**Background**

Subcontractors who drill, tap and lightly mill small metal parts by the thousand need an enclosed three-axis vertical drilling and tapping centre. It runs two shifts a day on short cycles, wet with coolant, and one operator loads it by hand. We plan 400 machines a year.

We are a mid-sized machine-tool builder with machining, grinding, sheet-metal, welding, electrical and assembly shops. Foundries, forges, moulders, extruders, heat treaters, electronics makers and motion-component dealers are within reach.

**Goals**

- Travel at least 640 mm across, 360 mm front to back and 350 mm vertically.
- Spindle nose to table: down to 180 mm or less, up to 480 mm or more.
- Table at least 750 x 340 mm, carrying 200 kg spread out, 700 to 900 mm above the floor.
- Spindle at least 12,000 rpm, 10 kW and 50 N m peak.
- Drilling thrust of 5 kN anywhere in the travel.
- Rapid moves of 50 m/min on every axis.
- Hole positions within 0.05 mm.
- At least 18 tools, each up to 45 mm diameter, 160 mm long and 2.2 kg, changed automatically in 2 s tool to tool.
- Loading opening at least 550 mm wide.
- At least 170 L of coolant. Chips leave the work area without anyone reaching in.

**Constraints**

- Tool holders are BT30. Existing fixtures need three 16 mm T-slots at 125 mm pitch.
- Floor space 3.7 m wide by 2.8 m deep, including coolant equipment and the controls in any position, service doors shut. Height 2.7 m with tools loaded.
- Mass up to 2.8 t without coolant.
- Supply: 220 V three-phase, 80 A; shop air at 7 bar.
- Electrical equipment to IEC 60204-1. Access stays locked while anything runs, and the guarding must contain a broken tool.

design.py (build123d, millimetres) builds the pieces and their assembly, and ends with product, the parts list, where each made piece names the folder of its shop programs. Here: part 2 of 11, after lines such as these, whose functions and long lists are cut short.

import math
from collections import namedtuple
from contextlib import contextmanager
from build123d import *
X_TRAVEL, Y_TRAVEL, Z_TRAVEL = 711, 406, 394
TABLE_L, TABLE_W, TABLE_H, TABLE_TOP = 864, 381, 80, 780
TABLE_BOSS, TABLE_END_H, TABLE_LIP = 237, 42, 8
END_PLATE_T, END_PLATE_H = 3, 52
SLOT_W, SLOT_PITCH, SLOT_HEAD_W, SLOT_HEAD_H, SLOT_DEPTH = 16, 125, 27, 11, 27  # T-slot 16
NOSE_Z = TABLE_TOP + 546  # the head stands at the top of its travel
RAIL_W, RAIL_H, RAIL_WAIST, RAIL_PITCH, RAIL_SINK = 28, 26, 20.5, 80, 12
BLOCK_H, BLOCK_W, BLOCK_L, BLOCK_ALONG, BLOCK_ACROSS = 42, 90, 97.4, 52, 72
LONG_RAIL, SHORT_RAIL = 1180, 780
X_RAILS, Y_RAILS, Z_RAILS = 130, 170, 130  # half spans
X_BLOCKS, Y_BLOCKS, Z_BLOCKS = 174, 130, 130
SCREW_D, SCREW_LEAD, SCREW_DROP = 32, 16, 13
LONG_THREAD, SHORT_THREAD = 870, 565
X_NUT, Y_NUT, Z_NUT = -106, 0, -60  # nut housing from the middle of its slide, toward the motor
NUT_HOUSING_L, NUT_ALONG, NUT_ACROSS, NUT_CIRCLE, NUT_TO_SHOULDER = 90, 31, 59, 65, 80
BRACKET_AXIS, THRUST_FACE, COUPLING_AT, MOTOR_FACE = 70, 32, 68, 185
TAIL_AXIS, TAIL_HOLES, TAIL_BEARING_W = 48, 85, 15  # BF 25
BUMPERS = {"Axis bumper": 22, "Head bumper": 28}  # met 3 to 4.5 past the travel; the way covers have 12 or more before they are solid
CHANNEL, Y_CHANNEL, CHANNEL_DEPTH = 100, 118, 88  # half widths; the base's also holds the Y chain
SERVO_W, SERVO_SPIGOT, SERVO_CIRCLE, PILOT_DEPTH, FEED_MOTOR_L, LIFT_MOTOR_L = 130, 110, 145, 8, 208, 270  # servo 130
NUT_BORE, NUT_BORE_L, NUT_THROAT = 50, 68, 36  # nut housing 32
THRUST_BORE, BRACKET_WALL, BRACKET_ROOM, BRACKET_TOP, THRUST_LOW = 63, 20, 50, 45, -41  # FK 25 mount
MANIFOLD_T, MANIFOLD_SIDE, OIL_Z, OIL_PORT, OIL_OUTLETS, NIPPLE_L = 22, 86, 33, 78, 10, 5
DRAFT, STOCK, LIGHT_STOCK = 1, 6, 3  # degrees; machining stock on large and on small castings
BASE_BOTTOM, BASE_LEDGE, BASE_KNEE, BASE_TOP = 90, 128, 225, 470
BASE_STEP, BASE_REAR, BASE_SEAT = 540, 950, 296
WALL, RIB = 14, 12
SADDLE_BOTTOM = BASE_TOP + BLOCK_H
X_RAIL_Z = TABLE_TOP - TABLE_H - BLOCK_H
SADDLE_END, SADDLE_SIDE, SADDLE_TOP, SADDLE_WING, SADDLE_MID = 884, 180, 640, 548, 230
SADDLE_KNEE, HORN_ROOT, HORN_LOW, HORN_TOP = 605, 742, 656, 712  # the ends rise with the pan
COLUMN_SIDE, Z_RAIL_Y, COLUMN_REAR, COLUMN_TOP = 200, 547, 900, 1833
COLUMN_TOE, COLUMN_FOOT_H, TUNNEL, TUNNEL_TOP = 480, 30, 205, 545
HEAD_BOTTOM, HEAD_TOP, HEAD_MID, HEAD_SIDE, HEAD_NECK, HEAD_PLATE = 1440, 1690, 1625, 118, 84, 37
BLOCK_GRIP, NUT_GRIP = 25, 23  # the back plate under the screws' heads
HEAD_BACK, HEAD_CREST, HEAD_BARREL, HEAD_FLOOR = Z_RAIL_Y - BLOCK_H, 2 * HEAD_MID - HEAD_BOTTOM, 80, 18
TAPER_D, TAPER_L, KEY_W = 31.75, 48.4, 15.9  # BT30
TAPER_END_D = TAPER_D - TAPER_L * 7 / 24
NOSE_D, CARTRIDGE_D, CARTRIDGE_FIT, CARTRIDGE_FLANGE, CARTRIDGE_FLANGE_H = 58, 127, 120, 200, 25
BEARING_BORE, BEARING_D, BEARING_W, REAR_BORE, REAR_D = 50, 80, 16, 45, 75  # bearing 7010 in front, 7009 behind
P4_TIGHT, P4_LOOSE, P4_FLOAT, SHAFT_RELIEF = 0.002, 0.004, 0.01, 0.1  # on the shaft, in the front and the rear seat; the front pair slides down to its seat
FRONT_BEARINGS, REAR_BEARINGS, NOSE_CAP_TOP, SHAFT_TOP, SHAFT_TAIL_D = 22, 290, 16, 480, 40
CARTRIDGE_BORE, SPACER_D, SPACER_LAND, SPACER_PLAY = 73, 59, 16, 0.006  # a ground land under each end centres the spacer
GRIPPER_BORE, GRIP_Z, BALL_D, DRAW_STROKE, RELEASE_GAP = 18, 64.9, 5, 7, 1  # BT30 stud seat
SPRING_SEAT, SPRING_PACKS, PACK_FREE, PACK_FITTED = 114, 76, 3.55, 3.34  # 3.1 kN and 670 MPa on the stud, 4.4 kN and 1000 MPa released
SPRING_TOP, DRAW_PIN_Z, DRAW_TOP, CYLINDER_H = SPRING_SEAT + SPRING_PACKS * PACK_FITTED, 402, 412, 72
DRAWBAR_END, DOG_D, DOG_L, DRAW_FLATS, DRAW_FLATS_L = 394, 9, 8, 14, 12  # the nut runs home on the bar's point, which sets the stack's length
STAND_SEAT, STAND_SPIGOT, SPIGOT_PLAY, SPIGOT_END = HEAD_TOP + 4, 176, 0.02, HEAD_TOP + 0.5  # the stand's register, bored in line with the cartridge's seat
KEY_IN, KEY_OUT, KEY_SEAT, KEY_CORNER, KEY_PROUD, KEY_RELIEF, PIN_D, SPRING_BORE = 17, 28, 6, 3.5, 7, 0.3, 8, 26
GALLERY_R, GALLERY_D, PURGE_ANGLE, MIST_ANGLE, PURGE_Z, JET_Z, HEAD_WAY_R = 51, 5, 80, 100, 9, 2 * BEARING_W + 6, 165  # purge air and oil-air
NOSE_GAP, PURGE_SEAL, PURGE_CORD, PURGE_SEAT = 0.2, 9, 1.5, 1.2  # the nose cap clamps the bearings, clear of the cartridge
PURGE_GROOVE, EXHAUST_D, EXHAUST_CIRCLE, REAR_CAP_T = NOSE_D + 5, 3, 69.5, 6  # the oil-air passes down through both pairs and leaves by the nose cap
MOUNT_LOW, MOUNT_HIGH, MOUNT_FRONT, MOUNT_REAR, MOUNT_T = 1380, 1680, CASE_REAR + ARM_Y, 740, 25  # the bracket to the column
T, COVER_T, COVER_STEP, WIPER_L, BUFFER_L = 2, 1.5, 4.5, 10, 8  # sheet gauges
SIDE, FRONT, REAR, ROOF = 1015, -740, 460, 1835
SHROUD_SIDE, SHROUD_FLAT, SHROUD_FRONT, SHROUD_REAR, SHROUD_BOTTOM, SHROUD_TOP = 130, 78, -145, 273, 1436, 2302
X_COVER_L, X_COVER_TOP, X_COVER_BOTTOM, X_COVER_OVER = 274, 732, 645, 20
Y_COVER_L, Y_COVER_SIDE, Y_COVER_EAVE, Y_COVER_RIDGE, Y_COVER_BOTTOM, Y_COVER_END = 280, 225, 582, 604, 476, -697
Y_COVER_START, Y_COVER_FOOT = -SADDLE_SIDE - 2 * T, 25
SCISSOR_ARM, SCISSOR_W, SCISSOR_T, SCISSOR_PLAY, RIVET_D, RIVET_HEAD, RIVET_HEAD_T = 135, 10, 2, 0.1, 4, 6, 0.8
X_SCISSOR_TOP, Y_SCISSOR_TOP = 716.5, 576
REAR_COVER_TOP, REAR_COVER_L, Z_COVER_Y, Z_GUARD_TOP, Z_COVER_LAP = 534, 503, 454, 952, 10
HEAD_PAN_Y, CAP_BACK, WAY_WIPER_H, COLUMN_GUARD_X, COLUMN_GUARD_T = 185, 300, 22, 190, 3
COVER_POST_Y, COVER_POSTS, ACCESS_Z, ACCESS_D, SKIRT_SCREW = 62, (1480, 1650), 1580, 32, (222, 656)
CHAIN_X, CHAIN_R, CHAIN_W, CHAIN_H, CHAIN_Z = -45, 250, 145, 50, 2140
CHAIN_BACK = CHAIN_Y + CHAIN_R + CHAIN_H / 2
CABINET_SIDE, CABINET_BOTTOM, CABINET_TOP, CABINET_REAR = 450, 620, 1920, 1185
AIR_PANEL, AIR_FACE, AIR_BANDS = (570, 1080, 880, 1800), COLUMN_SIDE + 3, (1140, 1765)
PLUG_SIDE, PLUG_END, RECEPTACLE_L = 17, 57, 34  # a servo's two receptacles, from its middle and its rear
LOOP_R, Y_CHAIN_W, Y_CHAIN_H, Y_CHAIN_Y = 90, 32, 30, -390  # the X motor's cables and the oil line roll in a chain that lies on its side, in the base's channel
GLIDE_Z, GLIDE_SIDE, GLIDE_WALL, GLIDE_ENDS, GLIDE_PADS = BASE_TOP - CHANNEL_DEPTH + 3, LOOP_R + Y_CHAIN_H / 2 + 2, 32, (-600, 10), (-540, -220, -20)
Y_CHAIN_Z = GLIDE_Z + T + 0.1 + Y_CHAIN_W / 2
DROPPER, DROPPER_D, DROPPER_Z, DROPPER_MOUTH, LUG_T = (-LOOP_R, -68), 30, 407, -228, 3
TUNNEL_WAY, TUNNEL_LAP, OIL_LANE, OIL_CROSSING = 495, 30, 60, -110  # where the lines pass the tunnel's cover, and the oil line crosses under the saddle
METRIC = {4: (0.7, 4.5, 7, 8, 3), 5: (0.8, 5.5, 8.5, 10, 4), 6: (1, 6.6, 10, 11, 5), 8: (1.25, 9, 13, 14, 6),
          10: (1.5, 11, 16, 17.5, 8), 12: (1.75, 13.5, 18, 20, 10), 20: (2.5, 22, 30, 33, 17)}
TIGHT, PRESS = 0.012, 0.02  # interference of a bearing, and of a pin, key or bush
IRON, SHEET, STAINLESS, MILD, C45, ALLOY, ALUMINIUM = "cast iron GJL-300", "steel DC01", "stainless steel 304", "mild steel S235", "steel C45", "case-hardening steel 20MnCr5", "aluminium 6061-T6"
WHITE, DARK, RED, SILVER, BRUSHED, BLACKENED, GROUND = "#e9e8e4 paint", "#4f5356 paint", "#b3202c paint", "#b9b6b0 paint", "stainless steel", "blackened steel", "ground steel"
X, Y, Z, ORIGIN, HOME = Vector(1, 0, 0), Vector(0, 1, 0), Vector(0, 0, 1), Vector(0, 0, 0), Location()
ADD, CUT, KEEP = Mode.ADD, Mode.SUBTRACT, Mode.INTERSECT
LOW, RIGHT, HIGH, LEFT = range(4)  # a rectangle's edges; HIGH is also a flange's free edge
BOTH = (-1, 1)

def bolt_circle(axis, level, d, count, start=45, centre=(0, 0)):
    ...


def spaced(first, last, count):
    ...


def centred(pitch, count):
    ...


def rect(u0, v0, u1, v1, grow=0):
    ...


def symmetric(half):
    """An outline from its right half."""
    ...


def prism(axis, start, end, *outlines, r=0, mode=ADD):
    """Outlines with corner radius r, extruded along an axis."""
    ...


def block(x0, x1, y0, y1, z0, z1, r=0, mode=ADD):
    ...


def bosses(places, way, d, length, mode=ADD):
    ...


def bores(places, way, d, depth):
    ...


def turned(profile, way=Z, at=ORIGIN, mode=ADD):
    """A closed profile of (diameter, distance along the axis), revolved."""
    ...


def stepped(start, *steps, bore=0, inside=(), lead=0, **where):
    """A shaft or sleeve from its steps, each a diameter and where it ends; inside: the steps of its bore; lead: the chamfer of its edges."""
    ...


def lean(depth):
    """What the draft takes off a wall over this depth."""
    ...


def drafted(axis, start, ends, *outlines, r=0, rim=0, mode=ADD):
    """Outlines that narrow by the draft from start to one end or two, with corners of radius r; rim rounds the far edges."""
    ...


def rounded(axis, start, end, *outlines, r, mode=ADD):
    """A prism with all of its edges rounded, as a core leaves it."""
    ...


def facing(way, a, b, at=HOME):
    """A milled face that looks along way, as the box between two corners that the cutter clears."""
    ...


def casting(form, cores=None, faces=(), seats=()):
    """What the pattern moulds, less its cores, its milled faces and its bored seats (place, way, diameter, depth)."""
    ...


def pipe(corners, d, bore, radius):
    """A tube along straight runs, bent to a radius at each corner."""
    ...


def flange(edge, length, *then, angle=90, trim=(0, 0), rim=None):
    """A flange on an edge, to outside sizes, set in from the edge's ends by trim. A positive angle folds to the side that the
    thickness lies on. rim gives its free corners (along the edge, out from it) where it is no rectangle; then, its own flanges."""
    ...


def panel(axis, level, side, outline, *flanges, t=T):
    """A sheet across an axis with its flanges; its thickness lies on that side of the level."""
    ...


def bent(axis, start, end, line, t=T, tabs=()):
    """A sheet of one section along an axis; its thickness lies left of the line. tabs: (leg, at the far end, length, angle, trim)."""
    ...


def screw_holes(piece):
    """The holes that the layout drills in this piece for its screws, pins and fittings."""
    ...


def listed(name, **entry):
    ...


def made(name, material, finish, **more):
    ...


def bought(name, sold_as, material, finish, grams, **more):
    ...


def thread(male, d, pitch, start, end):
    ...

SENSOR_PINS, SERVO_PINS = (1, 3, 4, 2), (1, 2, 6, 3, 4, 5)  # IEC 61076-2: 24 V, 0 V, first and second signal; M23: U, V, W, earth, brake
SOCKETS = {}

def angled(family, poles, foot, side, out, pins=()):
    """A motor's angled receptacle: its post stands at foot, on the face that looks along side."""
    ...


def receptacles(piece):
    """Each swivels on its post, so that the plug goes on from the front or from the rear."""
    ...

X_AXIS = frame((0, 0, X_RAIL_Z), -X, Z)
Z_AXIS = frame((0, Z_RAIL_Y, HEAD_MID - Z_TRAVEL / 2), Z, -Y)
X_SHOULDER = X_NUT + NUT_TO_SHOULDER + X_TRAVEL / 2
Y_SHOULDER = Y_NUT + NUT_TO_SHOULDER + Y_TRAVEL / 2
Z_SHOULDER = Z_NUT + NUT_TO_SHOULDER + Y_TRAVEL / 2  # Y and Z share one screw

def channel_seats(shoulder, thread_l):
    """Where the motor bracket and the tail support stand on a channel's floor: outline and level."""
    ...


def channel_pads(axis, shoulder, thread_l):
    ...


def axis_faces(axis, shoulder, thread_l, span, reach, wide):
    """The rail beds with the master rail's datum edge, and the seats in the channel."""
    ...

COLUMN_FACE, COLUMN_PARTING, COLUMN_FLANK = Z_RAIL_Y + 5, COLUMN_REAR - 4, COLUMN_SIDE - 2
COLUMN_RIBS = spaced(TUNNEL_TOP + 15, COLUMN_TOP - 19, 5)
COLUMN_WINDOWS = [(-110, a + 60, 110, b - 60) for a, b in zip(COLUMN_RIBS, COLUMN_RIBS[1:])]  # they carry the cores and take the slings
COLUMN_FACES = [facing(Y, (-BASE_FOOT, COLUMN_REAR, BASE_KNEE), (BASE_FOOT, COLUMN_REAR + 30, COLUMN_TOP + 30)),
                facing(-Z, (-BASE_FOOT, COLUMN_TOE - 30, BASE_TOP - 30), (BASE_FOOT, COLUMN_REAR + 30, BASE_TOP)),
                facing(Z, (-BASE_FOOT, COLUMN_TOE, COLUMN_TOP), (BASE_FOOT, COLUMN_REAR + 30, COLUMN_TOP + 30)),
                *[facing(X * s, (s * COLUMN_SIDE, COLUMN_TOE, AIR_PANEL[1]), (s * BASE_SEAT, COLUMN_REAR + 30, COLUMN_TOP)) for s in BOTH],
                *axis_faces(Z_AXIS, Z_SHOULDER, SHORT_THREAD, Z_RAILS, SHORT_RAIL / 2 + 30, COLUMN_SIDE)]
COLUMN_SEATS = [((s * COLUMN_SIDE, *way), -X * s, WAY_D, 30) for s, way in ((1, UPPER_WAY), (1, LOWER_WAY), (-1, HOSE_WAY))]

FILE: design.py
def column_form():
    sole, instep, leg, crown = BASE_TOP - 1.5 * STOCK, BASE_TOP + COLUMN_FOOT_H + 9, TUNNEL + 34, COLUMN_TOP - 5
    with BuildPart() as form:
        drafted("y", COLUMN_PARTING, COLUMN_TOE, symmetric([(TUNNEL, TUNNEL_TOP), (TUNNEL, sole), (BASE_SEAT, sole), (BASE_SEAT, instep), (leg, instep), (leg, 575),
                                                           (COLUMN_FLANK, 685), (COLUMN_FLANK, crown)]), r=8)  # it straddles the Y motor and the rear cover
        prism("x", -BASE_SEAT, BASE_SEAT, [(COLUMN_TOE - 20, instep - 20), (COLUMN_FACE, 600), (COLUMN_FACE, COLUMN_TOP), (COLUMN_TOE - 20, COLUMN_TOP)], mode=CUT)
        drafted("y", COLUMN_TOE, Z_RAIL_Y + CHANNEL_DEPTH, rect(-CHANNEL - 3, TUNNEL_TOP + 24, CHANNEL + 3, COLUMN_TOP + 50), r=20, rim=10, mode=CUT)
        for s in BOTH:
            drafted("y", COLUMN_FACE, Z_RAIL_Y - STOCK, rect(s * (Z_RAILS - 24), Z_AXIS.position.Z - SHORT_RAIL / 2 - 10, s * (Z_RAILS + 24), crown - 7), r=4)
            drafted("y", COLUMN_PARTING, COLUMN_REAR + STOCK, rect(s * 130, CABINET_BOTTOM, s * 170, crown - 20), r=10)  # pads for the cabinet
            drafted("y", COLUMN_PARTING, COLUMN_REAR + STOCK, rect(s * (TUNNEL + 4), BASE_TOP + 4, s * (TUNNEL + TUNNEL_LAP), TUNNEL_TOP + TUNNEL_LAP), r=6)  # and for the tunnel's cover
        pad = COLUMN_SIDE + 4 + lean(COLUMN_PARTING - COLUMN_FACE)
        drafted("y", COLUMN_PARTING, AIR_PANEL[0], rect(-pad, MOUNT_LOW - 6, 20 - COLUMN_SIDE, MOUNT_HIGH + 6), *[rect(COLUMN_SIDE - 20, z - 24, pad, z + 24) for z in AIR_BANDS], r=4)
        drafted("y", COLUMN_PARTING, CHAIN_BACK, rect(CHAIN_X - CHAIN_W / 2, crown - 10, CHAIN_X + CHAIN_W / 2, COLUMN_TOP + STOCK), r=4)
        add(channel_pads(Z_AXIS, Z_SHOULDER, SHORT_THREAD))
    return form.part


def column_cores():
    web, front, rear, side = CHANNEL + WALL + 2, COLUMN_FACE + 20, COLUMN_PARTING - WALL, COLUMN_FLANK - WALL
    room = symmetric([(web, Z_RAIL_Y + CHANNEL_DEPTH + 20), (web, front), (side - lean(rear - front), front), (side, rear)])
    floor = COLUMN_RIBS[0] + RIB / 2
    with BuildPart() as cores:
        for a, b in zip(COLUMN_RIBS, COLUMN_RIBS[1:]):
            rounded("z", a + RIB / 2, b - RIB / 2, room, r=10)
        rounded("y", front - 12, rear - 1, *[[(s * (web + 20), floor + 1), (s * (TUNNEL + 10), floor + 1), (s * (side - 16), 685), (s * (web + 20), 685)] for s in BOTH], r=6)
        prism("y", rear, COLUMN_REAR, *[rect(*window) for window in COLUMN_WINDOWS], r=50)
        bosses([(0, 790, floor)], Z, 140, COLUMN_RIBS[-2] + RIB - floor)
        prism("z", COLUMN_RIBS[-1] - RIB, COLUMN_TOP, rect(CHAIN_X - 64, CHAIN_BACK - CHAIN_H, CHAIN_X + 68, CHAIN_BACK - 4), r=10)  # way up into the cable chain
    return cores.part


@made("Column", IRON, DARK)
def make_column():
    with BuildPart() as column:
        casting(column_form(), column_cores(), COLUMN_FACES, COLUMN_SEATS)
        screw_holes("Column")
    return column.part


@made("Tunnel cover", SHEET, DARK)
def make_tunnel_cover():  # keeps hands from the rear Y cover and the Y drive; waste oil drains under it
    floor, side, tongue = BASE_TOP - CHANNEL_DEPTH + 4, TUNNEL + TUNNEL_LAP, Y_CHANNEL - 4
    with BuildPart() as cover:
        prism("y", COLUMN_REAR, COLUMN_REAR + T, symmetric([(tongue - 8, floor), (tongue, floor + 8), (tongue, BASE_TOP + 1), (side, BASE_TOP + 1), (side, TUNNEL_TOP + TUNNEL_LAP)]), r=3)
        entry_opening(*ENTRIES["Tunnel entry"])
        screw_holes("Tunnel cover")
    return cover.part


SADDLE_DECK = X_RAIL_Z + STOCK + 3
SADDLE_FACES = [facing(-Z, (-SADDLE_KNEE, -SADDLE_SIDE - 30, BASE_TOP), (SADDLE_KNEE, SADDLE_SIDE + 30, SADDLE_BOTTOM)),
                *axis_faces(X_AXIS, X_SHOULDER, LONG_THREAD, X_RAILS, LONG_RAIL / 2 + 115, SADDLE_SIDE + 30),
                *[facing(X * s, (s * SADDLE_END, -SADDLE_SIDE, SADDLE_WING), (s * (SADDLE_END + 30), SADDLE_SIDE, TABLE_TOP)) for s in BOTH]]
SADDLE_SEATS = [((*at, SADDLE_BOTTOM), Z, d, 50) for at, d in (((-OIL_PORT, 84), 20), (DROPPER, DROPPER_D + 0.2))]  # ways for the table's oil line and the X motor's cables


def saddle_form():
    sole, end, horn, pad = SADDLE_BOTTOM - STOCK - 1, SADDLE_END + STOCK, CHANNEL + WALL, X_RAILS + 24
    ribs, bed = spaced(SADDLE_MID, SADDLE_KNEE, 3), LONG_RAIL / 2 + 10
    with BuildPart() as form:
        drafted("y", 0, (-SADDLE_SIDE, SADDLE_SIDE), symmetric([(75, sole), (85, sole + 20), (110, sole + 20), (120, sole), (SADDLE_MID - 6, sole), (SADDLE_MID + 30, SADDLE_WING),
                                                               (SADDLE_KNEE, SADDLE_WING), (end, HORN_LOW), (end, HORN_TOP), (SADDLE_END - 40, HORN_TOP), (HORN_ROOT, SADDLE_DECK)]))
        for s in BOTH:
            drafted("y", s * SADDLE_SIDE, s * pad, rect(-end - 30, SADDLE_TOP, end + 30, TABLE_TOP), r=6, rim=4, mode=CUT)
            horns = [[(e * bed, TABLE_TOP), (e * bed, SADDLE_TOP - 2), (e * (end - 106), SADDLE_TOP - 2), (e * (end - 106), SADDLE_WING), (e * (end + 30), SADDLE_WING), (e * (end + 30), TABLE_TOP)] for e in BOTH]
            pockets = [rect(e * (a + RIB / 2), SADDLE_WING + 24, e * (b - RIB / 2), SADDLE_TOP - WALL) for a, b in zip(ribs, ribs[1:]) for e in BOTH]
            pockets += [rect(e * (SADDLE_KNEE + RIB / 2), SADDLE_WING + 42, e * (SADDLE_KNEE + 66), SADDLE_TOP - WALL) for e in BOTH]
            drafted("y", s * SADDLE_SIDE, s * horn, *horns, *pockets, r=10, rim=5, mode=CUT)
            bays = [rect(a, SADDLE_WING + 3, b, SADDLE_TOP - WALL) for a, b in ((-192, -75), (-61, 61), (75, 192))]
            drafted("y", s * SADDLE_SIDE, s * (horn + 6), *bays, r=10, rim=5, mode=CUT)
    return form.part


def saddle_cores():
    floor, end = X_RAIL_Z - CHANNEL_DEPTH, SADDLE_END - WALL
    with BuildPart() as core:  # the channel drains at both ends
        rounded("y", -CHANNEL, CHANNEL, symmetric([(SADDLE_MID - 10, SADDLE_WING), (SADDLE_MID + 20, floor), (SADDLE_KNEE, floor), (SADDLE_KNEE, BASE_TOP), (end, BASE_TOP), (end, TABLE_TOP)]), r=8)
        add(channel_pads(X_AXIS, X_SHOULDER, LONG_THREAD), mode=CUT)
    return core.part


@made("Saddle", IRON, DARK)
def make_saddle():
    with BuildPart() as saddle:
        casting(saddle_form(), saddle_cores(), SADDLE_FACES, SADDLE_SEATS)
        screw_holes("Saddle")
    return saddle.part


DROPPER_CORNERS = [(*DROPPER, SADDLE_WING - 3), (*DROPPER, DROPPER_Z), (DROPPER[0], DROPPER_MOUTH, DROPPER_Z)]


@made("Cable dropper", MILD, "zinc steel")
def make_cable_dropper():
    with BuildPart() as dropper:
        pipe(DROPPER_CORNERS, DROPPER_D, DROPPER_D - 2 * T, LOOP_R)
    return dropper.part


@made("Dropper lug", MILD, "zinc steel")
def make_dropper_lug():  # carries the Y chain's moving end
    side = DROPPER[0] + DROPPER_D / 2
    with BuildPart() as lug:
        prism("x", side, side + LUG_T, rect(DROPPER_MOUTH - 53, Y_CHAIN_Z - 10, DROPPER_MOUTH + 50, DROPPER_Z + 10), r=3)
        screw_holes("Dropper lug")
    return lug.part


@made("Glide tray", STAINLESS, BRUSHED)
def make_glide_tray():  # the Y chain slides in it
    (y0, x0, y1, x1), _ = channel_seats(Y_SHOULDER, SHORT_THREAD)[1]
    with BuildPart() as tray:
        panel("z", GLIDE_Z, 1, rect(-GLIDE_SIDE - T, GLIDE_ENDS[0], GLIDE_SIDE + T, GLIDE_ENDS[1]), flange(RIGHT, GLIDE_WALL), flange(LEFT, GLIDE_WALL))
        prism("z", GLIDE_Z, GLIDE_Z + T, rect(x0, y0, x1, y1, 6), r=6, mode=CUT)  # round the tail support's pad
        screw_holes("Glide tray")
    return tray.part


TABLE_SOLE, SLOT_FLOOR = TABLE_TOP - TABLE_H, TABLE_TOP - SLOT_DEPTH
T_SLOTS = [[(y + u, v) for u, v in symmetric([(SLOT_HEAD_W / 2, SLOT_FLOOR), (SLOT_HEAD_W / 2, SLOT_FLOOR + SLOT_HEAD_H), (SLOT_W / 2, SLOT_FLOOR + SLOT_HEAD_H), (SLOT_W / 2, TABLE_TOP - 1),
                                              (SLOT_W / 2 + 2, TABLE_TOP + 1)])] for y in centred(SLOT_PITCH, 3)]  # T-slot 16


def table_form():
    side, sole, web = TABLE_W / 2, TABLE_SOLE - STOCK, TABLE_TOP - TABLE_END_H
    inner, outer, far = X_RAILS - 22, X_RAILS + 22, TABLE_BOSS + 30
    with BuildPart() as form:
        drafted("z", TABLE_TOP + 4, sole, rect(-TABLE_L / 2, -side, TABLE_L / 2, side, STOCK), r=4)
        middle = [(-far, 72), (-X_NUT - 46, 72), (-X_NUT - 46, 47), (-X_NUT + 46, 47), (-X_NUT + 46, 78), (far, 78)]  # clears the motor
        drafted("z", sole, web, [*middle, *[(x, -y) for x, y in middle[::-1]]], r=8, rim=5, mode=CUT)
        for s in BOTH:  # ribs remain under the blocks' screws
            bay = symmetric([(X_BLOCKS - 38, 84), (X_BLOCKS - 38, inner), (far, inner), (far, outer), (X_BLOCKS - 38, outer), (X_BLOCKS - 38, side - WALL)])
            drafted("z", sole, web, [(x, s * y) for x, y in bay], r=8, rim=5, mode=CUT)
    return form.part


def table_cores():
    with BuildPart() as cores:  # the way covers run in under the ends
        rounded("z", TABLE_SOLE - 20, TABLE_TOP - TABLE_END_H, *[rect(s * (TABLE_BOSS - 5), TABLE_LIP - TABLE_W / 2, s * (TABLE_L / 2 + 20), TABLE_W / 2 - TABLE_LIP) for s in BOTH], r=4)
    return cores.part


@made("Table", IRON, GROUND)
def make_table():
    with BuildPart() as table:
        casting(table_form(), table_cores())
        block(-TABLE_L / 2, TABLE_L / 2, -TABLE_W / 2, TABLE_W / 2, TABLE_SOLE, TABLE_TOP, mode=KEEP)
        prism("x", -TABLE_L / 2, TABLE_L / 2, *T_SLOTS, mode=CUT)
        screw_holes("Table")
    return table.part


@bought("Table plug", "press-in sealing plug 17.5 x 6", "acetal (POM)", "black plastic", 2)
def make_table_plug():
    with BuildPart() as plug:
        stepped(-6.2, (METRIC[10][3] + 4 * PRESS, -0.2), lead=0.4)
    return plug.part


def rail_section(play=0):
    w, n = RAIL_W / 2 + play, RAIL_WAIST / 2 + play
    return symmetric([(w, 0), (w, 11.5), (n, 15), (n, 17.5), (w, 21), (w, RAIL_H - 1.3 + play), (w - 1.3, RAIL_H + play)])


LONG_GUIDE, SHORT_GUIDE = (f"profile rail and carriage 30, flanged, {n} long, 38.7 kN" for n in (LONG_RAIL, SHORT_RAIL))


@bought("Long rail", LONG_GUIDE, "bearing steel", GROUND, 5275)
@bought("Short rail", SHORT_GUIDE, "bearing steel", GROUND, 3487)
def make_rail(name, length):
    with BuildPart() as rail:
        prism("x", -length / 2, length / 2, rail_section())
        screw_holes(name)
    return rail.part


@bought("Long rail block", LONG_GUIDE, "bearing steel", GROUND, 1090)
@bought("Short rail block", SHORT_GUIDE, "bearing steel", GROUND, 1090)
def make_rail_block(name):
    with BuildPart() as carriage:
        prism("x", -35, 35, symmetric([(29, 6), (29, BLOCK_H - 16), (BLOCK_W / 2, BLOCK_H - 16), (BLOCK_W / 2, BLOCK_H)]))
        block(-BLOCK_L / 2, BLOCK_L / 2, -28, 28, 6, BLOCK_H - 2)  # end caps with wipers
        prism("x", -BLOCK_L / 2, BLOCK_L / 2, rail_section(0.15), mode=CUT)
        stepped(BLOCK_L / 2, (8, BLOCK_L / 2 + NIPPLE_L), bore=2.5, way=X, at=(0, 0, OIL_Z))  # oil nipple
        screw_holes(name)
    return carriage.part


LONG_SET, SHORT_SET = (f"ball screw and nut {SCREW_D} x {SCREW_LEAD}, ground, thread {n}, 45 kN" for n in (LONG_THREAD, SHORT_THREAD))


@bought("Long ball screw", LONG_SET, "bearing steel", "bright steel", 5430, threads=[thread(True, 25, 1.5, (47, 0, 0), (65, 0, 0))])
@bought("Short ball screw", SHORT_SET, "bearing steel", "bright steel", 3660, threads=[thread(True, 25, 1.5, (47, 0, 0), (65, 0, 0))])
def make_ball_screw(length):
    with BuildPart() as screw:
        stepped(-length - 20, (25, -length), (SCREW_D, 0), (25, 65), (20, 95), way=X)  # screw end 25
    return screw.part


@bought("Long screw nut", LONG_SET, "bearing steel", "grey steel", 827)
@bought("Short screw nut", SHORT_SET, "bearing steel", "grey steel", 827)
def make_ball_nut(name):
    face = NUT_HOUSING_L / 2
    with BuildPart() as nut:
        stepped(face - 65, (NUT_BORE - 0.03, face), (80, face + 12), bore=SCREW_D + 0.4, way=X)  # ball nut 32
        block(-face, face + 12, -40, 40, -31, 31, mode=KEEP)
        bores([(face + 6, 0, 0)], Z, 2.5, 31)  # oil hole
        screw_holes(name)
    return nut.part


NUT_FACE, NUT_TOP = NUT_HOUSING_L / 2, BLOCK_H + SCREW_DROP
MANIFOLD_X, MANIFOLD_Z = NUT_FACE + MANIFOLD_T / 2, OIL_Z + SCREW_DROP


def nut_housing_form():
    with BuildPart() as form:
        drafted("y", 0, (-70, 70), rect(-NUT_FACE, -36, NUT_FACE + LIGHT_STOCK + 1, NUT_TOP + LIGHT_STOCK + 1), r=3)
        prism("x", -60, 60, symmetric([(44, -50), (44, NUT_TOP - 31), (80, NUT_TOP - 30), (80, 80)]), r=6, mode=KEEP)
    return form.part


def nut_housing_cores():
    with BuildPart() as core:
        stepped(-NUT_FACE - 25, (NUT_THROAT - 2 * LIGHT_STOCK, NUT_FACE - NUT_BORE_L + LIGHT_STOCK), (NUT_BORE - 2 * LIGHT_STOCK, NUT_FACE + 30), way=X)
    return core.part


@made("Nut housing", IRON, DARK)
def make_nut_housing():
    with BuildPart() as housing:
        casting(nut_housing_form())
        block(-80, NUT_FACE, -80, 80, -80, NUT_TOP, mode=KEEP)
        stepped(-NUT_FACE, (NUT_THROAT, NUT_FACE - NUT_BORE_L), (NUT_BORE, NUT_FACE), way=X, mode=CUT)
        screw_holes("Nut housing")
    return housing.part


@bought("Oil manifold", "oil distributor with five piston metering units 0.1 cm3 and two supply ports, for 4 tube", "aluminium and brass", "brass", 190,
        threads=[thread(False, 5, 0.8, (NUT_FACE - 8, -OIL_PORT, MANIFOLD_Z), (NUT_FACE, -OIL_PORT, MANIFOLD_Z)),
                 thread(False, 5, 0.8, (NUT_FACE + MANIFOLD_T + 8, OIL_PORT, MANIFOLD_Z), (NUT_FACE + MANIFOLD_T, OIL_PORT, MANIFOLD_Z))])
def make_oil_manifold():
    with BuildPart() as manifold:
        block(NUT_FACE, NUT_FACE + MANIFOLD_T, -MANIFOLD_SIDE, MANIFOLD_SIDE, MANIFOLD_Z - 10, NUT_TOP - 1)
        for s in BOTH:
            for x in centred(OIL_OUTLETS, 2):
                stepped(MANIFOLD_SIDE, (8, CHANNEL), bore=2.5, way=Y * s, at=(MANIFOLD_X + x, 0, MANIFOLD_Z))
            stepped(MANIFOLD_T / 2, (10, MANIFOLD_T / 2 + 8), bore=5, way=X * s, at=(MANIFOLD_X, s * OIL_PORT, MANIFOLD_Z))
        stepped(31, (8, MANIFOLD_Z - 10), bore=2.5, at=(NUT_FACE + 6, 0, 0))  # seals on the nut's oil hole
        screw_holes("Oil manifold")
    return manifold.part


def motor_bracket_form():
    sole, face, foot = -BRACKET_AXIS - LIGHT_STOCK - 1.5, MOTOR_FACE + LIGHT_STOCK + 1, BRACKET_WALL - BRACKET_AXIS
    with BuildPart() as form:
        drafted("y", 0, (-86, 86), [(2, sole), (face, sole), (face, 65), (MOTOR_FACE - BRACKET_WALL, 65), (MOTOR_FACE - BRACKET_WALL, BRACKET_TOP), (2, BRACKET_TOP)], r=3)
        prism("x", 0, face + 5, symmetric([(95, sole - 10), (95, foot + 1), (62, foot + 2), (62, 80)]), r=3, mode=KEEP)
    return form.part


def motor_bracket_cores():
    with BuildPart() as core:
        rounded("z", BRACKET_WALL - BRACKET_AXIS - 7, 80, rect(THRUST_FACE + 2, -BRACKET_ROOM, MOTOR_FACE - BRACKET_WALL + 1, BRACKET_ROOM), r=8)  # open above, to tighten the coupling
        stepped(-30, (THRUST_BORE - 2 * LIGHT_STOCK, THRUST_FACE + 10), way=X)
        stepped(MOTOR_FACE - BRACKET_WALL - 7, (SERVO_SPIGOT - 2 * LIGHT_STOCK, MOTOR_FACE + 35), way=X)
    return core.part


@made("Motor bracket", IRON, DARK)
def make_motor_bracket():
    with BuildPart() as bracket:
        casting(motor_bracket_form(), motor_bracket_cores())
        block(0, MOTOR_FACE, -100, 100, -BRACKET_AXIS, 100, mode=KEEP)
        block(THRUST_FACE, THRUST_FACE + 21, -BRACKET_ROOM, BRACKET_ROOM, THRUST_LOW, BRACKET_TOP, r=10, mode=CUT)
        bores([ORIGIN], X, THRUST_BORE, THRUST_FACE)
        bores([(MOTOR_FACE, 0, 0)], -X, SERVO_SPIGOT, PILOT_DEPTH)  # servo 130 input
        screw_holes("Motor bracket")
    return bracket.part


@bought("Thrust support", "fixed-end bearing unit FK25 with lock nut and counterbored flange", C45, BLACKENED, 960)
def make_thrust_support():
    with BuildPart() as housing:
        stepped(2, (THRUST_BORE - 0.03, THRUST_FACE), (98, 59), way=X)
        block(0, 60, -39.5, 39.5, -39.5, 39.5, mode=KEEP)
        stepped(2, (32.2, 8), (40.1, 40), (38.2, 59), way=X, mode=CUT)
        screw_holes("Thrust support")
    return housing.part


@bought("Thrust bearing", "fixed-end bearing unit FK25 with lock nut and counterbored flange", "bearing steel", GROUND, 164, threads=[thread(False, 25, 1.5, (47, 0, 0), (61, 0, 0))])
def make_thrust_bearing():
    with BuildPart() as inner:
        stepped(0, (32, 8.05), (40, 39.95), (38, 61), bore=25, way=X)  # collar, paired inner rings, lock nut
    return inner.part


@bought("Tail support", "floating-end bearing unit BF25 with shield and counterbored feet", C45, BLACKENED, 1272)
def make_tail_support():
    with BuildPart() as housing:
        prism("x", -15, 15, symmetric([(53, -TAIL_AXIS), (53, 22), (32, 22), (32, 32)]))
        stepped(-15, (52.1, 10), (36, 15), way=X, mode=CUT)
        screw_holes("Tail support")
    return housing.part


@bought("Tail bearing", "floating-end bearing unit BF25 with shield and counterbored feet", "bearing steel", GROUND, 134)
def make_tail_bearing():
    with BuildPart() as bearing:
        stepped(-TAIL_BEARING_W / 2, (52, TAIL_BEARING_W / 2), bore=25, way=X)
    return bearing.part


@bought("Axis bumper", "urethane bumper ring 50 x 34 x 22, 95 Shore A", "rubber PU", "black rubber", 28)
@bought("Head bumper", "urethane bumper ring 50 x 34 x 28, 95 Shore A", "rubber PU", "black rubber", 35)
def make_axis_bumper(name):
    with BuildPart() as bumper:
        stepped(0, (50, BUMPERS[name]), bore=34, way=X)
    return bumper.part

@bought("Feed coupling", "bellows coupling 60 N m, 66 x 83, clamp hubs, bores 20 and 24", "aluminium hubs, stainless steel bellows", "aluminium", 562)
def make_feed_coupling():
    with BuildPart() as coupling:
        stepped(0, (66, 31), (54, 35), (62, 39), (54, 44), (62, 48), (54, 52), (66, 83), way=X)
        stepped(0, (20, 31), (48, 52), (24, 83), way=X, mode=CUT)
    return coupling.part


def motor_case(square, circle, spigot, length, shaft_d, lug, relief):
    """A flange motor whose face lies on z = 0 and whose shaft points to -z."""
    half = square / 2
    prism("z", 0, length - 27, rect(-half, -half, half, half), r=square / 10)
    bores(bolt_circle("z", lug, circle + relief / 2, 4), Z, 1.6 * relief, length)
    stepped(length - 27, (0.7 * square, length))  # encoder
    stepped(-3, (spigot - 0.04, 0))
    stepped(-3, (shaft_d + 0.2, 20), (shaft_d + 10.2, 0.7 * length), mode=CUT)


def motor_shaft(shaft_d, reach, length):
    stepped(-reach, (shaft_d, 20.1), (shaft_d + 10, 0.7 * length - 0.1))


FEED_SERVO = "AC servo motor 130 flange, 3 kW, 2000 rpm, 4000 rpm top, absolute encoder"
LIFT_SERVO = "AC servo motor 130 flange, 4 kW, 2000 rpm, 4000 rpm top, absolute encoder, brake 20 N m"
SOCKETS |= {name: {"power": angled("M23", 6, (-PLUG_SIDE, SERVO_W / 2, length - PLUG_END), Y, -Z, SERVO_PINS), "encoder": angled("M23", 12, (PLUG_SIDE, SERVO_W / 2, length - PLUG_END), Y, -Z)}
            for name, length in (("Feed motor", FEED_MOTOR_L), ("Lift motor", LIFT_MOTOR_L))}


@bought("Feed motor", FEED_SERVO, "aluminium and steel", "black paint", 9570)
@bought("Lift motor", LIFT_SERVO, "aluminium and steel", "black paint", 13400)
def make_feed_motor(name, length):
    with BuildPart() as case:
        motor_case(SERVO_W, SERVO_CIRCLE, SERVO_SPIGOT, length, 24, 12, 16)
        receptacles(name)
        screw_holes(name)
    return case.part


@bought("Feed motor shaft", FEED_SERVO, C45, "steel", 1100)
@bought("Lift motor shaft", LIFT_SERVO, C45, "steel", 1400)
def make_feed_motor_shaft(length):
    with BuildPart() as shaft:
        motor_shaft(24, 65, length)
    return shaft.part


# ======== Way covers. Each box wraps the next with a lip below; a scissor linkage under the roof shares the travel evenly among the boxes.

X_COVERS = ("X cover outer", "X cover second", "X cover third", "X cover inner")
Y_COVERS = ("Y cover outer", "Y cover middle", "Y cover inner")
X_PIVOT, Y_PIVOT = (BUFFER_L / 2, 0, X_SCISSOR_TOP), (0, -BUFFER_L / 2, Y_SCISSOR_TOP)
X_TELESCOPE = f"telescopic way cover to order, flat, 360 x 87, four boxes with wipers and scissor linkage, travel {X_TRAVEL}"
Y_TELESCOPE = f"telescopic way cover to order, gabled, 450 x 130, three boxes with wipers and scissor linkage, travel {Y_TRAVEL}"


def flat_top(inset):
    return [(SADDLE_SIDE - inset, X_COVER_BOTTOM + inset), (SADDLE_SIDE - inset, X_COVER_TOP - inset)]


def gable(inset):
    return [(Y_COVER_SIDE - inset, Y_COVER_BOTTOM + inset), (Y_COVER_SIDE - inset, Y_COVER_EAVE - inset), (0, Y_COVER_RIDGE - inset)]


def cover_box(axis, way, length, section, k, last):
    """Box k from the outside, running that way along the axis from 0."""
    inset, gap = k * COVER_STEP, COVER_STEP - COVER_T - 0.1
    (side, low), inside = section(inset)[0], inset + COVER_T
    prism(axis, 0, way * length, symmetric(section(inset)))
    if k:
        prism(axis, 0, way * WIPER_L, symmetric(section(inset - gap)))
    prism(axis, way * BUFFER_L, way * (length - WIPER_L), symmetric(section(inside)), mode=CUT)
    prism(axis, 0, way * length, symmetric(section(inside + gap * (k < last))), mode=CUT)
    prism(axis, 0, way * length, rect(12 - side, low - COVER_STEP, side - 12, low + 10), mode=CUT)


def scissor_layer(k):
    """How far link k lies under the linkage's top: the links lie over and under each other in turn."""
    return k % 2 * (SCISSOR_T + SCISSOR_PLAY)


def scissor_pivot(at, roof, k):
    """The shoulder rivet on which link k hangs from its box's roof."""
    under = -scissor_layer(k) - SCISSOR_T - SCISSOR_PLAY
    stepped(under - RIVET_HEAD_T, (RIVET_HEAD, under), (RIVET_D, under + SCISSOR_T + 2 * SCISSOR_PLAY), (RIVET_HEAD, roof - at[2] - COVER_T / 2), at=at)


@bought("X upper end link", X_TELESCOPE, "spring steel", "zinc steel", 23)
@bought("X upper link", X_TELESCOPE, "spring steel", "zinc steel", 45)
@bought("X lower end link", X_TELESCOPE, "spring steel", "zinc steel", 22)
@bought("X lower link", X_TELESCOPE, "spring steel", "zinc steel", 43)
@bought("Y upper end link", Y_TELESCOPE, "spring steel", "zinc steel", 23)
@bought("Y lower link", Y_TELESCOPE, "spring steel", "zinc steel", 43)
def make_scissor_link(upper, ends):
    knuckles, under = [(e * SCISSOR_ARM, 0, 0) for e in ends], -2 * (SCISSOR_T + SCISSOR_PLAY)
    with BuildPart() as link:
        with BuildSketch(), Locations((sum(ends) * SCISSOR_ARM / 2, 0)):
            SlotCenterToCenter(len(ends) * SCISSOR_ARM, SCISSOR_W)
        extrude(amount=-SCISSOR_T)
        bores([ORIGIN] if upper else [ORIGIN, *knuckles], -Z, RIVET_D + SCISSOR_PLAY, SCISSOR_T)
        for at in knuckles if upper else ():
            stepped(under - RIVET_HEAD_T, (RIVET_HEAD, under), (RIVET_D, -SCISSOR_T), at=at)
    return link.part


@bought("X cover outer", X_TELESCOPE, STAINLESS, BRUSHED, 2100)
@bought("X cover second", X_TELESCOPE, STAINLESS, BRUSHED, 2000)
@bought("X cover third", X_TELESCOPE, STAINLESS, BRUSHED, 1900)
@bought("X cover inner", X_TELESCOPE, STAINLESS, BRUSHED, 1900)
def make_x_cover(k):
    side, top = flat_top(k * COVER_STEP)[1]
    with BuildPart() as cover:
        cover_box("x", 1, X_COVER_L, flat_top, k, 3)
        scissor_pivot(X_PIVOT, top, k)
        if k == 0:
            prism("x", 0, BUFFER_L, *[rect(s * (SCISSOR_ARM + 2 * SCISSOR_W), top - 19, s * (TABLE_W / 2 - TABLE_LIP), top) for s in BOTH])  # lugs between the table's lips
            prism("x", SKIRT_SCREW[0] - TABLE_BOSS - 8, BUFFER_L, *[rect(s * (side - 1), SKIRT_SCREW[1] - 8, s * TABLE_W / 2, SKIRT_SCREW[1] + 8) for s in BOTH])  # and behind its skirts
        if k == 3:
            prism("x", X_COVER_L - X_COVER_OVER, X_COVER_L - X_COVER_OVER + COVER_T, symmetric(flat_top(k * COVER_STEP)))  # the boxes stack on past the saddle's end
        screw_holes(X_COVERS[k])
    return cover.part


@bought("Y cover outer", Y_TELESCOPE, STAINLESS, BRUSHED, 2900)
@bought("Y cover middle", Y_TELESCOPE, STAINLESS, BRUSHED, 2700)
@bought("Y cover inner", Y_TELESCOPE, STAINLESS, BRUSHED, 3300)
def make_y_cover(k):
    roof = gable(k * COVER_STEP)
    with BuildPart() as cover:
        cover_box("y", -1, Y_COVER_L, gable, k, 2)
        scissor_pivot(Y_PIVOT, roof[-1][1], k)
        if k == 0:
            prism("y", 0, T, symmetric([(Y_COVER_SIDE + 20, 530), (Y_COVER_SIDE + 20, Y_COVER_EAVE + 24), (0, Y_COVER_RIDGE + 25)]))
            prism("y", 0, T, symmetric(gable(4)), mode=CUT)
        if k == 2:
            prism("y", -Y_COVER_L - T, -Y_COVER_L, symmetric([(roof[0][0], BASE_TOP + T), *roof[1:]]))
            block(-roof[0][0], roof[0][0], -Y_COVER_L - Y_COVER_FOOT, -Y_COVER_L, BASE_TOP + T, BASE_TOP + 2 * T)
        screw_holes(Y_COVERS[k])
    return cover.part


@made("Y cover rear", STAINLESS, BRUSHED)
def make_y_cover_rear():  # slides into the column's tunnel
    skirt = REAR_COVER_TOP - Y_COVER_BOTTOM
    with BuildPart() as cover:
        panel("z", REAR_COVER_TOP, -1, rect(5 - TUNNEL, SADDLE_SIDE + COVER_T, TUNNEL - 5, SADDLE_SIDE + REAR_COVER_L),
              flange(RIGHT, skirt, trim=(4, 0)), flange(LEFT, skirt, trim=(0, 4)), flange(LOW, 34, angle=-90, trim=(5, 5)), flange(HIGH, 8, angle=-90, trim=(5, 5)), t=COVER_T)
        screw_holes("Y cover rear")
    return cover.part


@bought("Y cover wiper", "way wiper 400 x 22, NBR lip on a steel back, tapped M5", "steel and rubber NBR", "black rubber", 280)
def make_y_cover_wiper():  # keeps chips and coolant on the rear cover inside the enclosure
    with BuildPart() as wiper:
        prism("x", 5 - TUNNEL, TUNNEL - 5, [(REAR + y, REAR_COVER_TOP + z) for y, z in ((0, 0), (1, 0), (5, 6), (5, WAY_WIPER_H), (0, WAY_WIPER_H))])
        screw_holes("Y cover wiper")
    return wiper.part


@made("Saddle apron", SHEET, DARK)
def make_saddle_apron():
    with BuildPart() as apron:
        panel("y", -SADDLE_SIDE, -1, symmetric([(294, 500), (294, 540), (SADDLE_KNEE - 5, 540), (SADDLE_END - 40, X_COVER_BOTTOM - 12), (SADDLE_END - 40, X_COVER_BOTTOM - 1)]))
        screw_holes("Saddle apron")
    return apron.part


@made("Table skirt", STAINLESS, BRUSHED)
def make_table_skirt():
    with BuildPart() as skirt:
        panel("y", -TABLE_W / 2, -1, rect(-TABLE_BOSS, X_COVER_BOTTOM - 2, TABLE_BOSS, TABLE_TOP - TABLE_H + 14), t=COVER_T)
        screw_holes("Table skirt")
    return skirt.part


@made("Table end plate", STAINLESS, BRUSHED)
def make_table_end_plate():  # shuts the gap between the table and the X cover
    with BuildPart() as plate:
        prism("x", TABLE_L / 2, TABLE_L / 2 + END_PLATE_T, symmetric([(SADDLE_SIDE + 0.5, X_COVER_TOP + 0.5), (SADDLE_SIDE + 0.5, TABLE_SOLE), (TABLE_W / 2, TABLE_SOLE), (TABLE_W / 2, TABLE_SOLE + END_PLATE_H)]))
        screw_holes("Table end plate")
    return plate.part


@made("Z cover", STAINLESS, BRUSHED)
def make_z_cover():  # its top closes the head cover from below
    with BuildPart() as cover:
        panel("y", Z_COVER_Y, -1, rect(-142, Z_GUARD_TOP - Z_COVER_LAP, 142, HEAD_BOTTOM), flange(HIGH, Z_COVER_Y - HEAD_PAN_Y, trim=(16, 16)),
              flange(RIGHT, 10, trim=(0, 6)), flange(LEFT, 10, trim=(6, 0)), t=COVER_T)
        screw_holes("Z cover")
    return cover.part


@made("Z guard", SHEET, DARK)
def make_z_guard():
    wall = REAR - T
    with BuildPart() as guard:
        bent("z", REAR_COVER_TOP + 4, Z_GUARD_TOP, symmetric([(170, wall), (145, wall), (145, wall - 18)]))
        prism("y", wall - T - 1, wall, *[[(s * 150, Z_GUARD_TOP), (s * 170, Z_GUARD_TOP), (s * 170, Z_GUARD_TOP - 46), (s * 150, Z_GUARD_TOP - 22)] for s in BOTH], mode=CUT)
        screw_holes("Z guard")
    return guard.part


@bought("Tool setter", "optical tool setter with battery, on a riser", "aluminium and steel", "black paint", 1100)
def make_tool_setter():
    with BuildPart() as setter:
        stepped(0, (60, 40), (54, 52), (36, 118))
        stepped(-50, (5, -34), (16, -18), (44, 60), (40, 66), way=X, at=(0, 0, 90))
        stepped(80, (5, 116), (12.7, 124), at=(-47, 0, 0))  # stylus
        screw_holes("Tool setter")
    return setter.part


# ======== Head and spindle

HEAD_FRONT = [(HEAD_SIDE - 52, -HEAD_SIDE), (HEAD_SIDE, 52 - HEAD_SIDE)]


def taper_socket(way=Z, at=ORIGIN):
    """BT30: 7:24 from the gauge line."""
    turned([(0, 0), (TAPER_D, 0), (TAPER_END_D, TAPER_L), (0, TAPER_L)], way, at, CUT)


HEAD_FACES = [facing(Y, (-200, HEAD_BACK, HEAD_BOTTOM - 30), (200, HEAD_BACK + 30, HEAD_CREST + 30)), facing(-Z, (-200, -200, HEAD_BOTTOM - 30), (200, HEAD_BACK + 30, HEAD_BOTTOM)),
              facing(Z, (-200, -200, STAND_SEAT), (200, 130, HEAD_TOP + 30)), facing(Z, (-200, 400, HEAD_CREST), (200, HEAD_BACK + 30, HEAD_CREST + 30)),
              facing(-Y, (-200, -200, HEAD_BOTTOM - 30), (200, SHROUD_FRONT + T, HEAD_TOP))]
# Seats of the screws that no counterbore reaches, milled as slots with an angle head: section, from, to
HEAD_SLOTS = [(rect(s * x - 9, HEAD_BACK - HEAD_PLATE - 12, s * x + 9, HEAD_BACK - grip), low, high) for s in BOTH
              for x, grip, low, high in ((Z_RAILS - BLOCK_ACROSS / 2, BLOCK_GRIP, HEAD_BOTTOM, HEAD_MID - Z_BLOCKS + BLOCK_ALONG / 2 + 10),
                                         (NUT_ACROSS, NUT_GRIP, HEAD_MID + Z_NUT - NUT_ALONG - 10, HEAD_CREST))]
HEAD_SEATS = [((0, 0, HEAD_BOTTOM), Z, CARTRIDGE_FIT, STAND_SEAT - HEAD_BOTTOM), ((0, 0, STAND_SEAT), -Z, STAND_SPIGOT, STAND_SEAT - HEAD_TOP)]


def head_form():
    plate, sole, deck, back, crest, lug = HEAD_BACK - HEAD_PLATE, HEAD_BOTTOM - STOCK - 1, STAND_SEAT + STOCK, HEAD_BACK + STOCK + 1, HEAD_CREST + STOCK + 1, SHROUD_FRONT - 3
    low, high = HEAD_BOTTOM + 32, HEAD_TOP - 30  # between the flanges
    with BuildPart() as form:
        drafted("x", 0, (-178, 178), [(lug, sole), (back, sole), (back, crest), (plate - 4, crest), (335, HEAD_TOP - 3), (115, HEAD_TOP - 3), (100, deck), (-HEAD_SIDE, deck), (-HEAD_SIDE, high - 2),
                                      (-HEAD_BARREL, high - 12), (-HEAD_BARREL, low + 12), (-HEAD_SIDE, low), (lug, low - 6)])
        prism("z", sole, crest, symmetric([(HEAD_FRONT[0][0], lug - 20), *HEAD_FRONT, (HEAD_SIDE, 110), (HEAD_NECK, 330), (HEAD_NECK, plate - 2), (190, plate), (190, back + 20)]), r=8, mode=KEEP)
        for s in BOTH:
            drafted("x", s * HEAD_SIDE, s * HEAD_BARREL, rect(-160, low + 2, HEAD_BARREL - WALL, high), r=15, rim=6, mode=CUT)  # relieved beside the bore
            for z in COVER_POSTS:
                turned([(0, HEAD_BARREL - 5), (30, HEAD_BARREL - 5), (26, SHROUD_SIDE - T), (0, SHROUD_SIDE - T)], X * s, (0, COVER_POST_Y, z))
    return form.part


def head_cores():
    neck, side = HEAD_NECK - WALL, HEAD_SIDE - WALL
    with BuildPart() as cores:
        rounded("z", HEAD_BOTTOM + HEAD_FLOOR, HEAD_CREST + 30, symmetric([(side, HEAD_BARREL), (side, 110), (neck, 330), (neck, HEAD_BACK - HEAD_PLATE)]), r=6)
        stepped(HEAD_BOTTOM - 60, (CARTRIDGE_FIT - 2 * STOCK, HEAD_TOP + 60))
    return cores.part


@made("Head", IRON, DARK)
def make_head():
    with BuildPart() as head:
        casting(head_form(), head_cores(), HEAD_FACES, HEAD_SEATS)
        for section, low, high in HEAD_SLOTS:
            prism("z", low, high, section, mode=CUT)
        screw_holes("Head")
    return head.part


CARTRIDGE_SEAT, CARTRIDGE_TOP = HEAD_BOTTOM - NOSE_Z, HEAD_TOP - NOSE_Z - 20


@made("Spindle cartridge", IRON, BLACKENED)
def make_spindle_cartridge():
    with BuildPart() as cartridge:
        stepped(NOSE_CAP_TOP, (CARTRIDGE_D, CARTRIDGE_SEAT - CARTRIDGE_FLANGE_H), (CARTRIDGE_FLANGE, CARTRIDGE_SEAT), (CARTRIDGE_FIT - 0.04, CARTRIDGE_TOP), lead=1,
                inside=[(BEARING_D + P4_LOOSE, FRONT_BEARINGS + 2 * BEARING_W), (CARTRIDGE_BORE, REAR_BEARINGS - 5), (REAR_D + P4_FLOAT, CARTRIDGE_TOP)])  # housing seats 7010 and 7009; the rear pair floats
        screw_holes("Spindle cartridge")
    return cartridge.part


@made("Nose cap", C45, BLACKENED)
def make_nose_cap():
    with BuildPart() as cap:
        stepped(2, (CARTRIDGE_D, NOSE_CAP_TOP - NOSE_GAP), (BEARING_D - 0.1, FRONT_BEARINGS), lead=0.6,
                inside=[(NOSE_D + 0.6, PURGE_Z - 2.5), (PURGE_GROOVE, PURGE_Z + 2.5), (NOSE_D + 0.6, FRONT_BEARINGS - 3), (73, FRONT_BEARINGS)])  # gap seal with a purge groove
        screw_holes("Nose cap")
    return cap.part


@made("Rear cap", C45, BLACKENED)
def make_rear_cap():  # gap seal over the rear bearings
    with BuildPart() as cap:
        stepped(CARTRIDGE_TOP - 3, (REAR_D - 0.05, CARTRIDGE_TOP), (CARTRIDGE_FIT - 4, CARTRIDGE_TOP + REAR_CAP_T), bore=SHAFT_TAIL_D + 0.3, lead=0.5)
        screw_holes("Rear cap")
    return cap.part


@listed("Purge seal", bought="ORING 6x1.5", material="rubber NBR")
def make_purge_seal():
    with BuildPart() as seal:
        Torus((PURGE_SEAL - PURGE_CORD) / 2, PURGE_CORD / 2)
    return seal.part


LOCK_NUT_Z = REAR_BEARINGS + 2 * BEARING_W
BALL_GROOVE = [(TAPER_END_D, 52), (22, 52), (22, 59.5), (GRIPPER_BORE, 62.5)]  # the balls open into it


@made("Spindle shaft", ALLOY, GROUND, threads=[thread(True, REAR_BORE, 1.5, (0, 0, LOCK_NUT_Z + 2), (0, 0, LOCK_NUT_Z + 18))])
def make_spindle_shaft():
    land, foot, top = BEARING_BORE - SPACER_PLAY, FRONT_BEARINGS + 2 * BEARING_W, REAR_BEARINGS - 4
    with BuildPart() as shaft:
        stepped(0, (NOSE_D, FRONT_BEARINGS), (BEARING_BORE - 1, FRONT_BEARINGS + 3), (BEARING_BORE + P4_TIGHT, foot - 1), (land, foot + SPACER_LAND),
                (BEARING_BORE - SHAFT_RELIEF, top - SPACER_LAND), (land, top), (REAR_BORE + P4_TIGHT, LOCK_NUT_Z - 1), (REAR_BORE - 2.4, LOCK_NUT_Z + 2),
                (REAR_BORE, LOCK_NUT_Z + 18), (SHAFT_TAIL_D, SHAFT_TOP), lead=1, inside=[(0, SPRING_SEAT), (SPRING_BORE, SHAFT_TOP)])
        bores([Z * SPRING_SEAT], -Z, GRIPPER_BORE, SPRING_SEAT - BALL_GROOVE[0][1])
        taper_socket()  # BT30 spindle
        turned([(0, TAPER_L), (TAPER_END_D, TAPER_L), *BALL_GROOVE, (0, BALL_GROOVE[-1][1])], mode=CUT)
        with BuildSketch(Plane.YZ.shift_origin((0, 0, DRAW_PIN_Z - DRAW_STROKE / 2))):  # for the cross pin
            SlotCenterToCenter(DRAW_STROKE, PIN_D + 0.2, rotation=90)
        extrude(amount=NOSE_D, both=True, mode=CUT)
        prism("z", 0, KEY_SEAT, *[rect(s * KEY_IN, -KEY_W / 2, s * NOSE_D, KEY_W / 2) for s in BOTH], r=KEY_CORNER, mode=CUT)
        screw_holes("Spindle shaft")
    return shaft.part


@made("Drive key", ALLOY, BLACKENED)
def make_drive_key(wide=KEY_W):
    with BuildPart() as key:
        block(KEY_IN, KEY_OUT, -wide / 2, wide / 2, -KEY_RELIEF, KEY_SEAT, r=4)
        block(KEY_IN, KEY_OUT, -wide / 2, wide / 2, -KEY_PROUD, -KEY_RELIEF, r=0.5)  # its flanks bear on the whole wall of a BT30 drive slot
        screw_holes("Drive key")
    return key.part


STUD_BORE, STUD_FLOOR, BALL_SEAT, GRIPPER_TOP, DRAW_THREAD_END, DRAW_CORE = 11.3, GRIP_Z + 13, 5.7, 100, DRAWBAR_END - 4, 10.2
BALLS = bolt_circle("z", GRIP_Z, GRIPPER_BORE - BALL_D - 0.04, 4)


@made("Drawbar", "alloy steel 42CrMo4", GROUND, threads=[thread(True, 12, 1.75, (0, 0, SPRING_TOP - 4), (0, 0, DRAWBAR_END - DOG_L))])
def make_drawbar():
    with BuildPart() as bar:
        stepped(GRIP_Z - 4.4, (GRIPPER_BORE - 0.04, GRIPPER_TOP), (12, DRAWBAR_END - DOG_L), (DOG_D, DRAWBAR_END), lead=0.6,
                inside=[(STUD_BORE, STUD_FLOOR), (0, DRAWBAR_END)])  # the floor knocks the stud out by 0.5
        prism("z", GRIPPER_TOP - DRAW_FLATS_L, GRIPPER_TOP, *[rect(s * DRAW_FLATS / 2, -GRIPPER_BORE, s * GRIPPER_BORE, GRIPPER_BORE) for s in BOTH], mode=CUT)  # to hold it by
        for ball in BALLS:
            out = (ball - Z * GRIP_Z).normalized()
            stepped(0, (BALL_D - 0.2, BALL_SEAT), (BALL_D + 0.1, GRIPPER_BORE), way=out, at=Z * GRIP_Z, mode=CUT)  # the lip keeps the ball
    return bar.part


@listed("Gripper ball", bought=f"BALL {BALL_D}")
def make_gripper_ball():
    with BuildPart() as ball:
        Sphere(BALL_D / 2)
    return ball.part


@bought("Disc spring stack", f"stack of {2 * SPRING_PACKS} disc springs 25 x 12.2 x 1.5 in nested pairs, free length {SPRING_PACKS * PACK_FREE:.1f}", "spring steel", BLACKENED, 280)
def make_disc_spring_stack():
    pair, cone = 3, PACK_FITTED - 3
    with BuildPart() as stack:
        for k in range(SPRING_PACKS):
            (foot, flat, crown, top), z = (25, 24.2, 13, 12.2)[::1 - 2 * (k % 2)], SPRING_SEAT + k * PACK_FITTED
            turned([(foot, z), (flat, z), (top, z + cone), (top, z + PACK_FITTED), (crown, z + PACK_FITTED), (foot, z + pair)])
    return stack.part
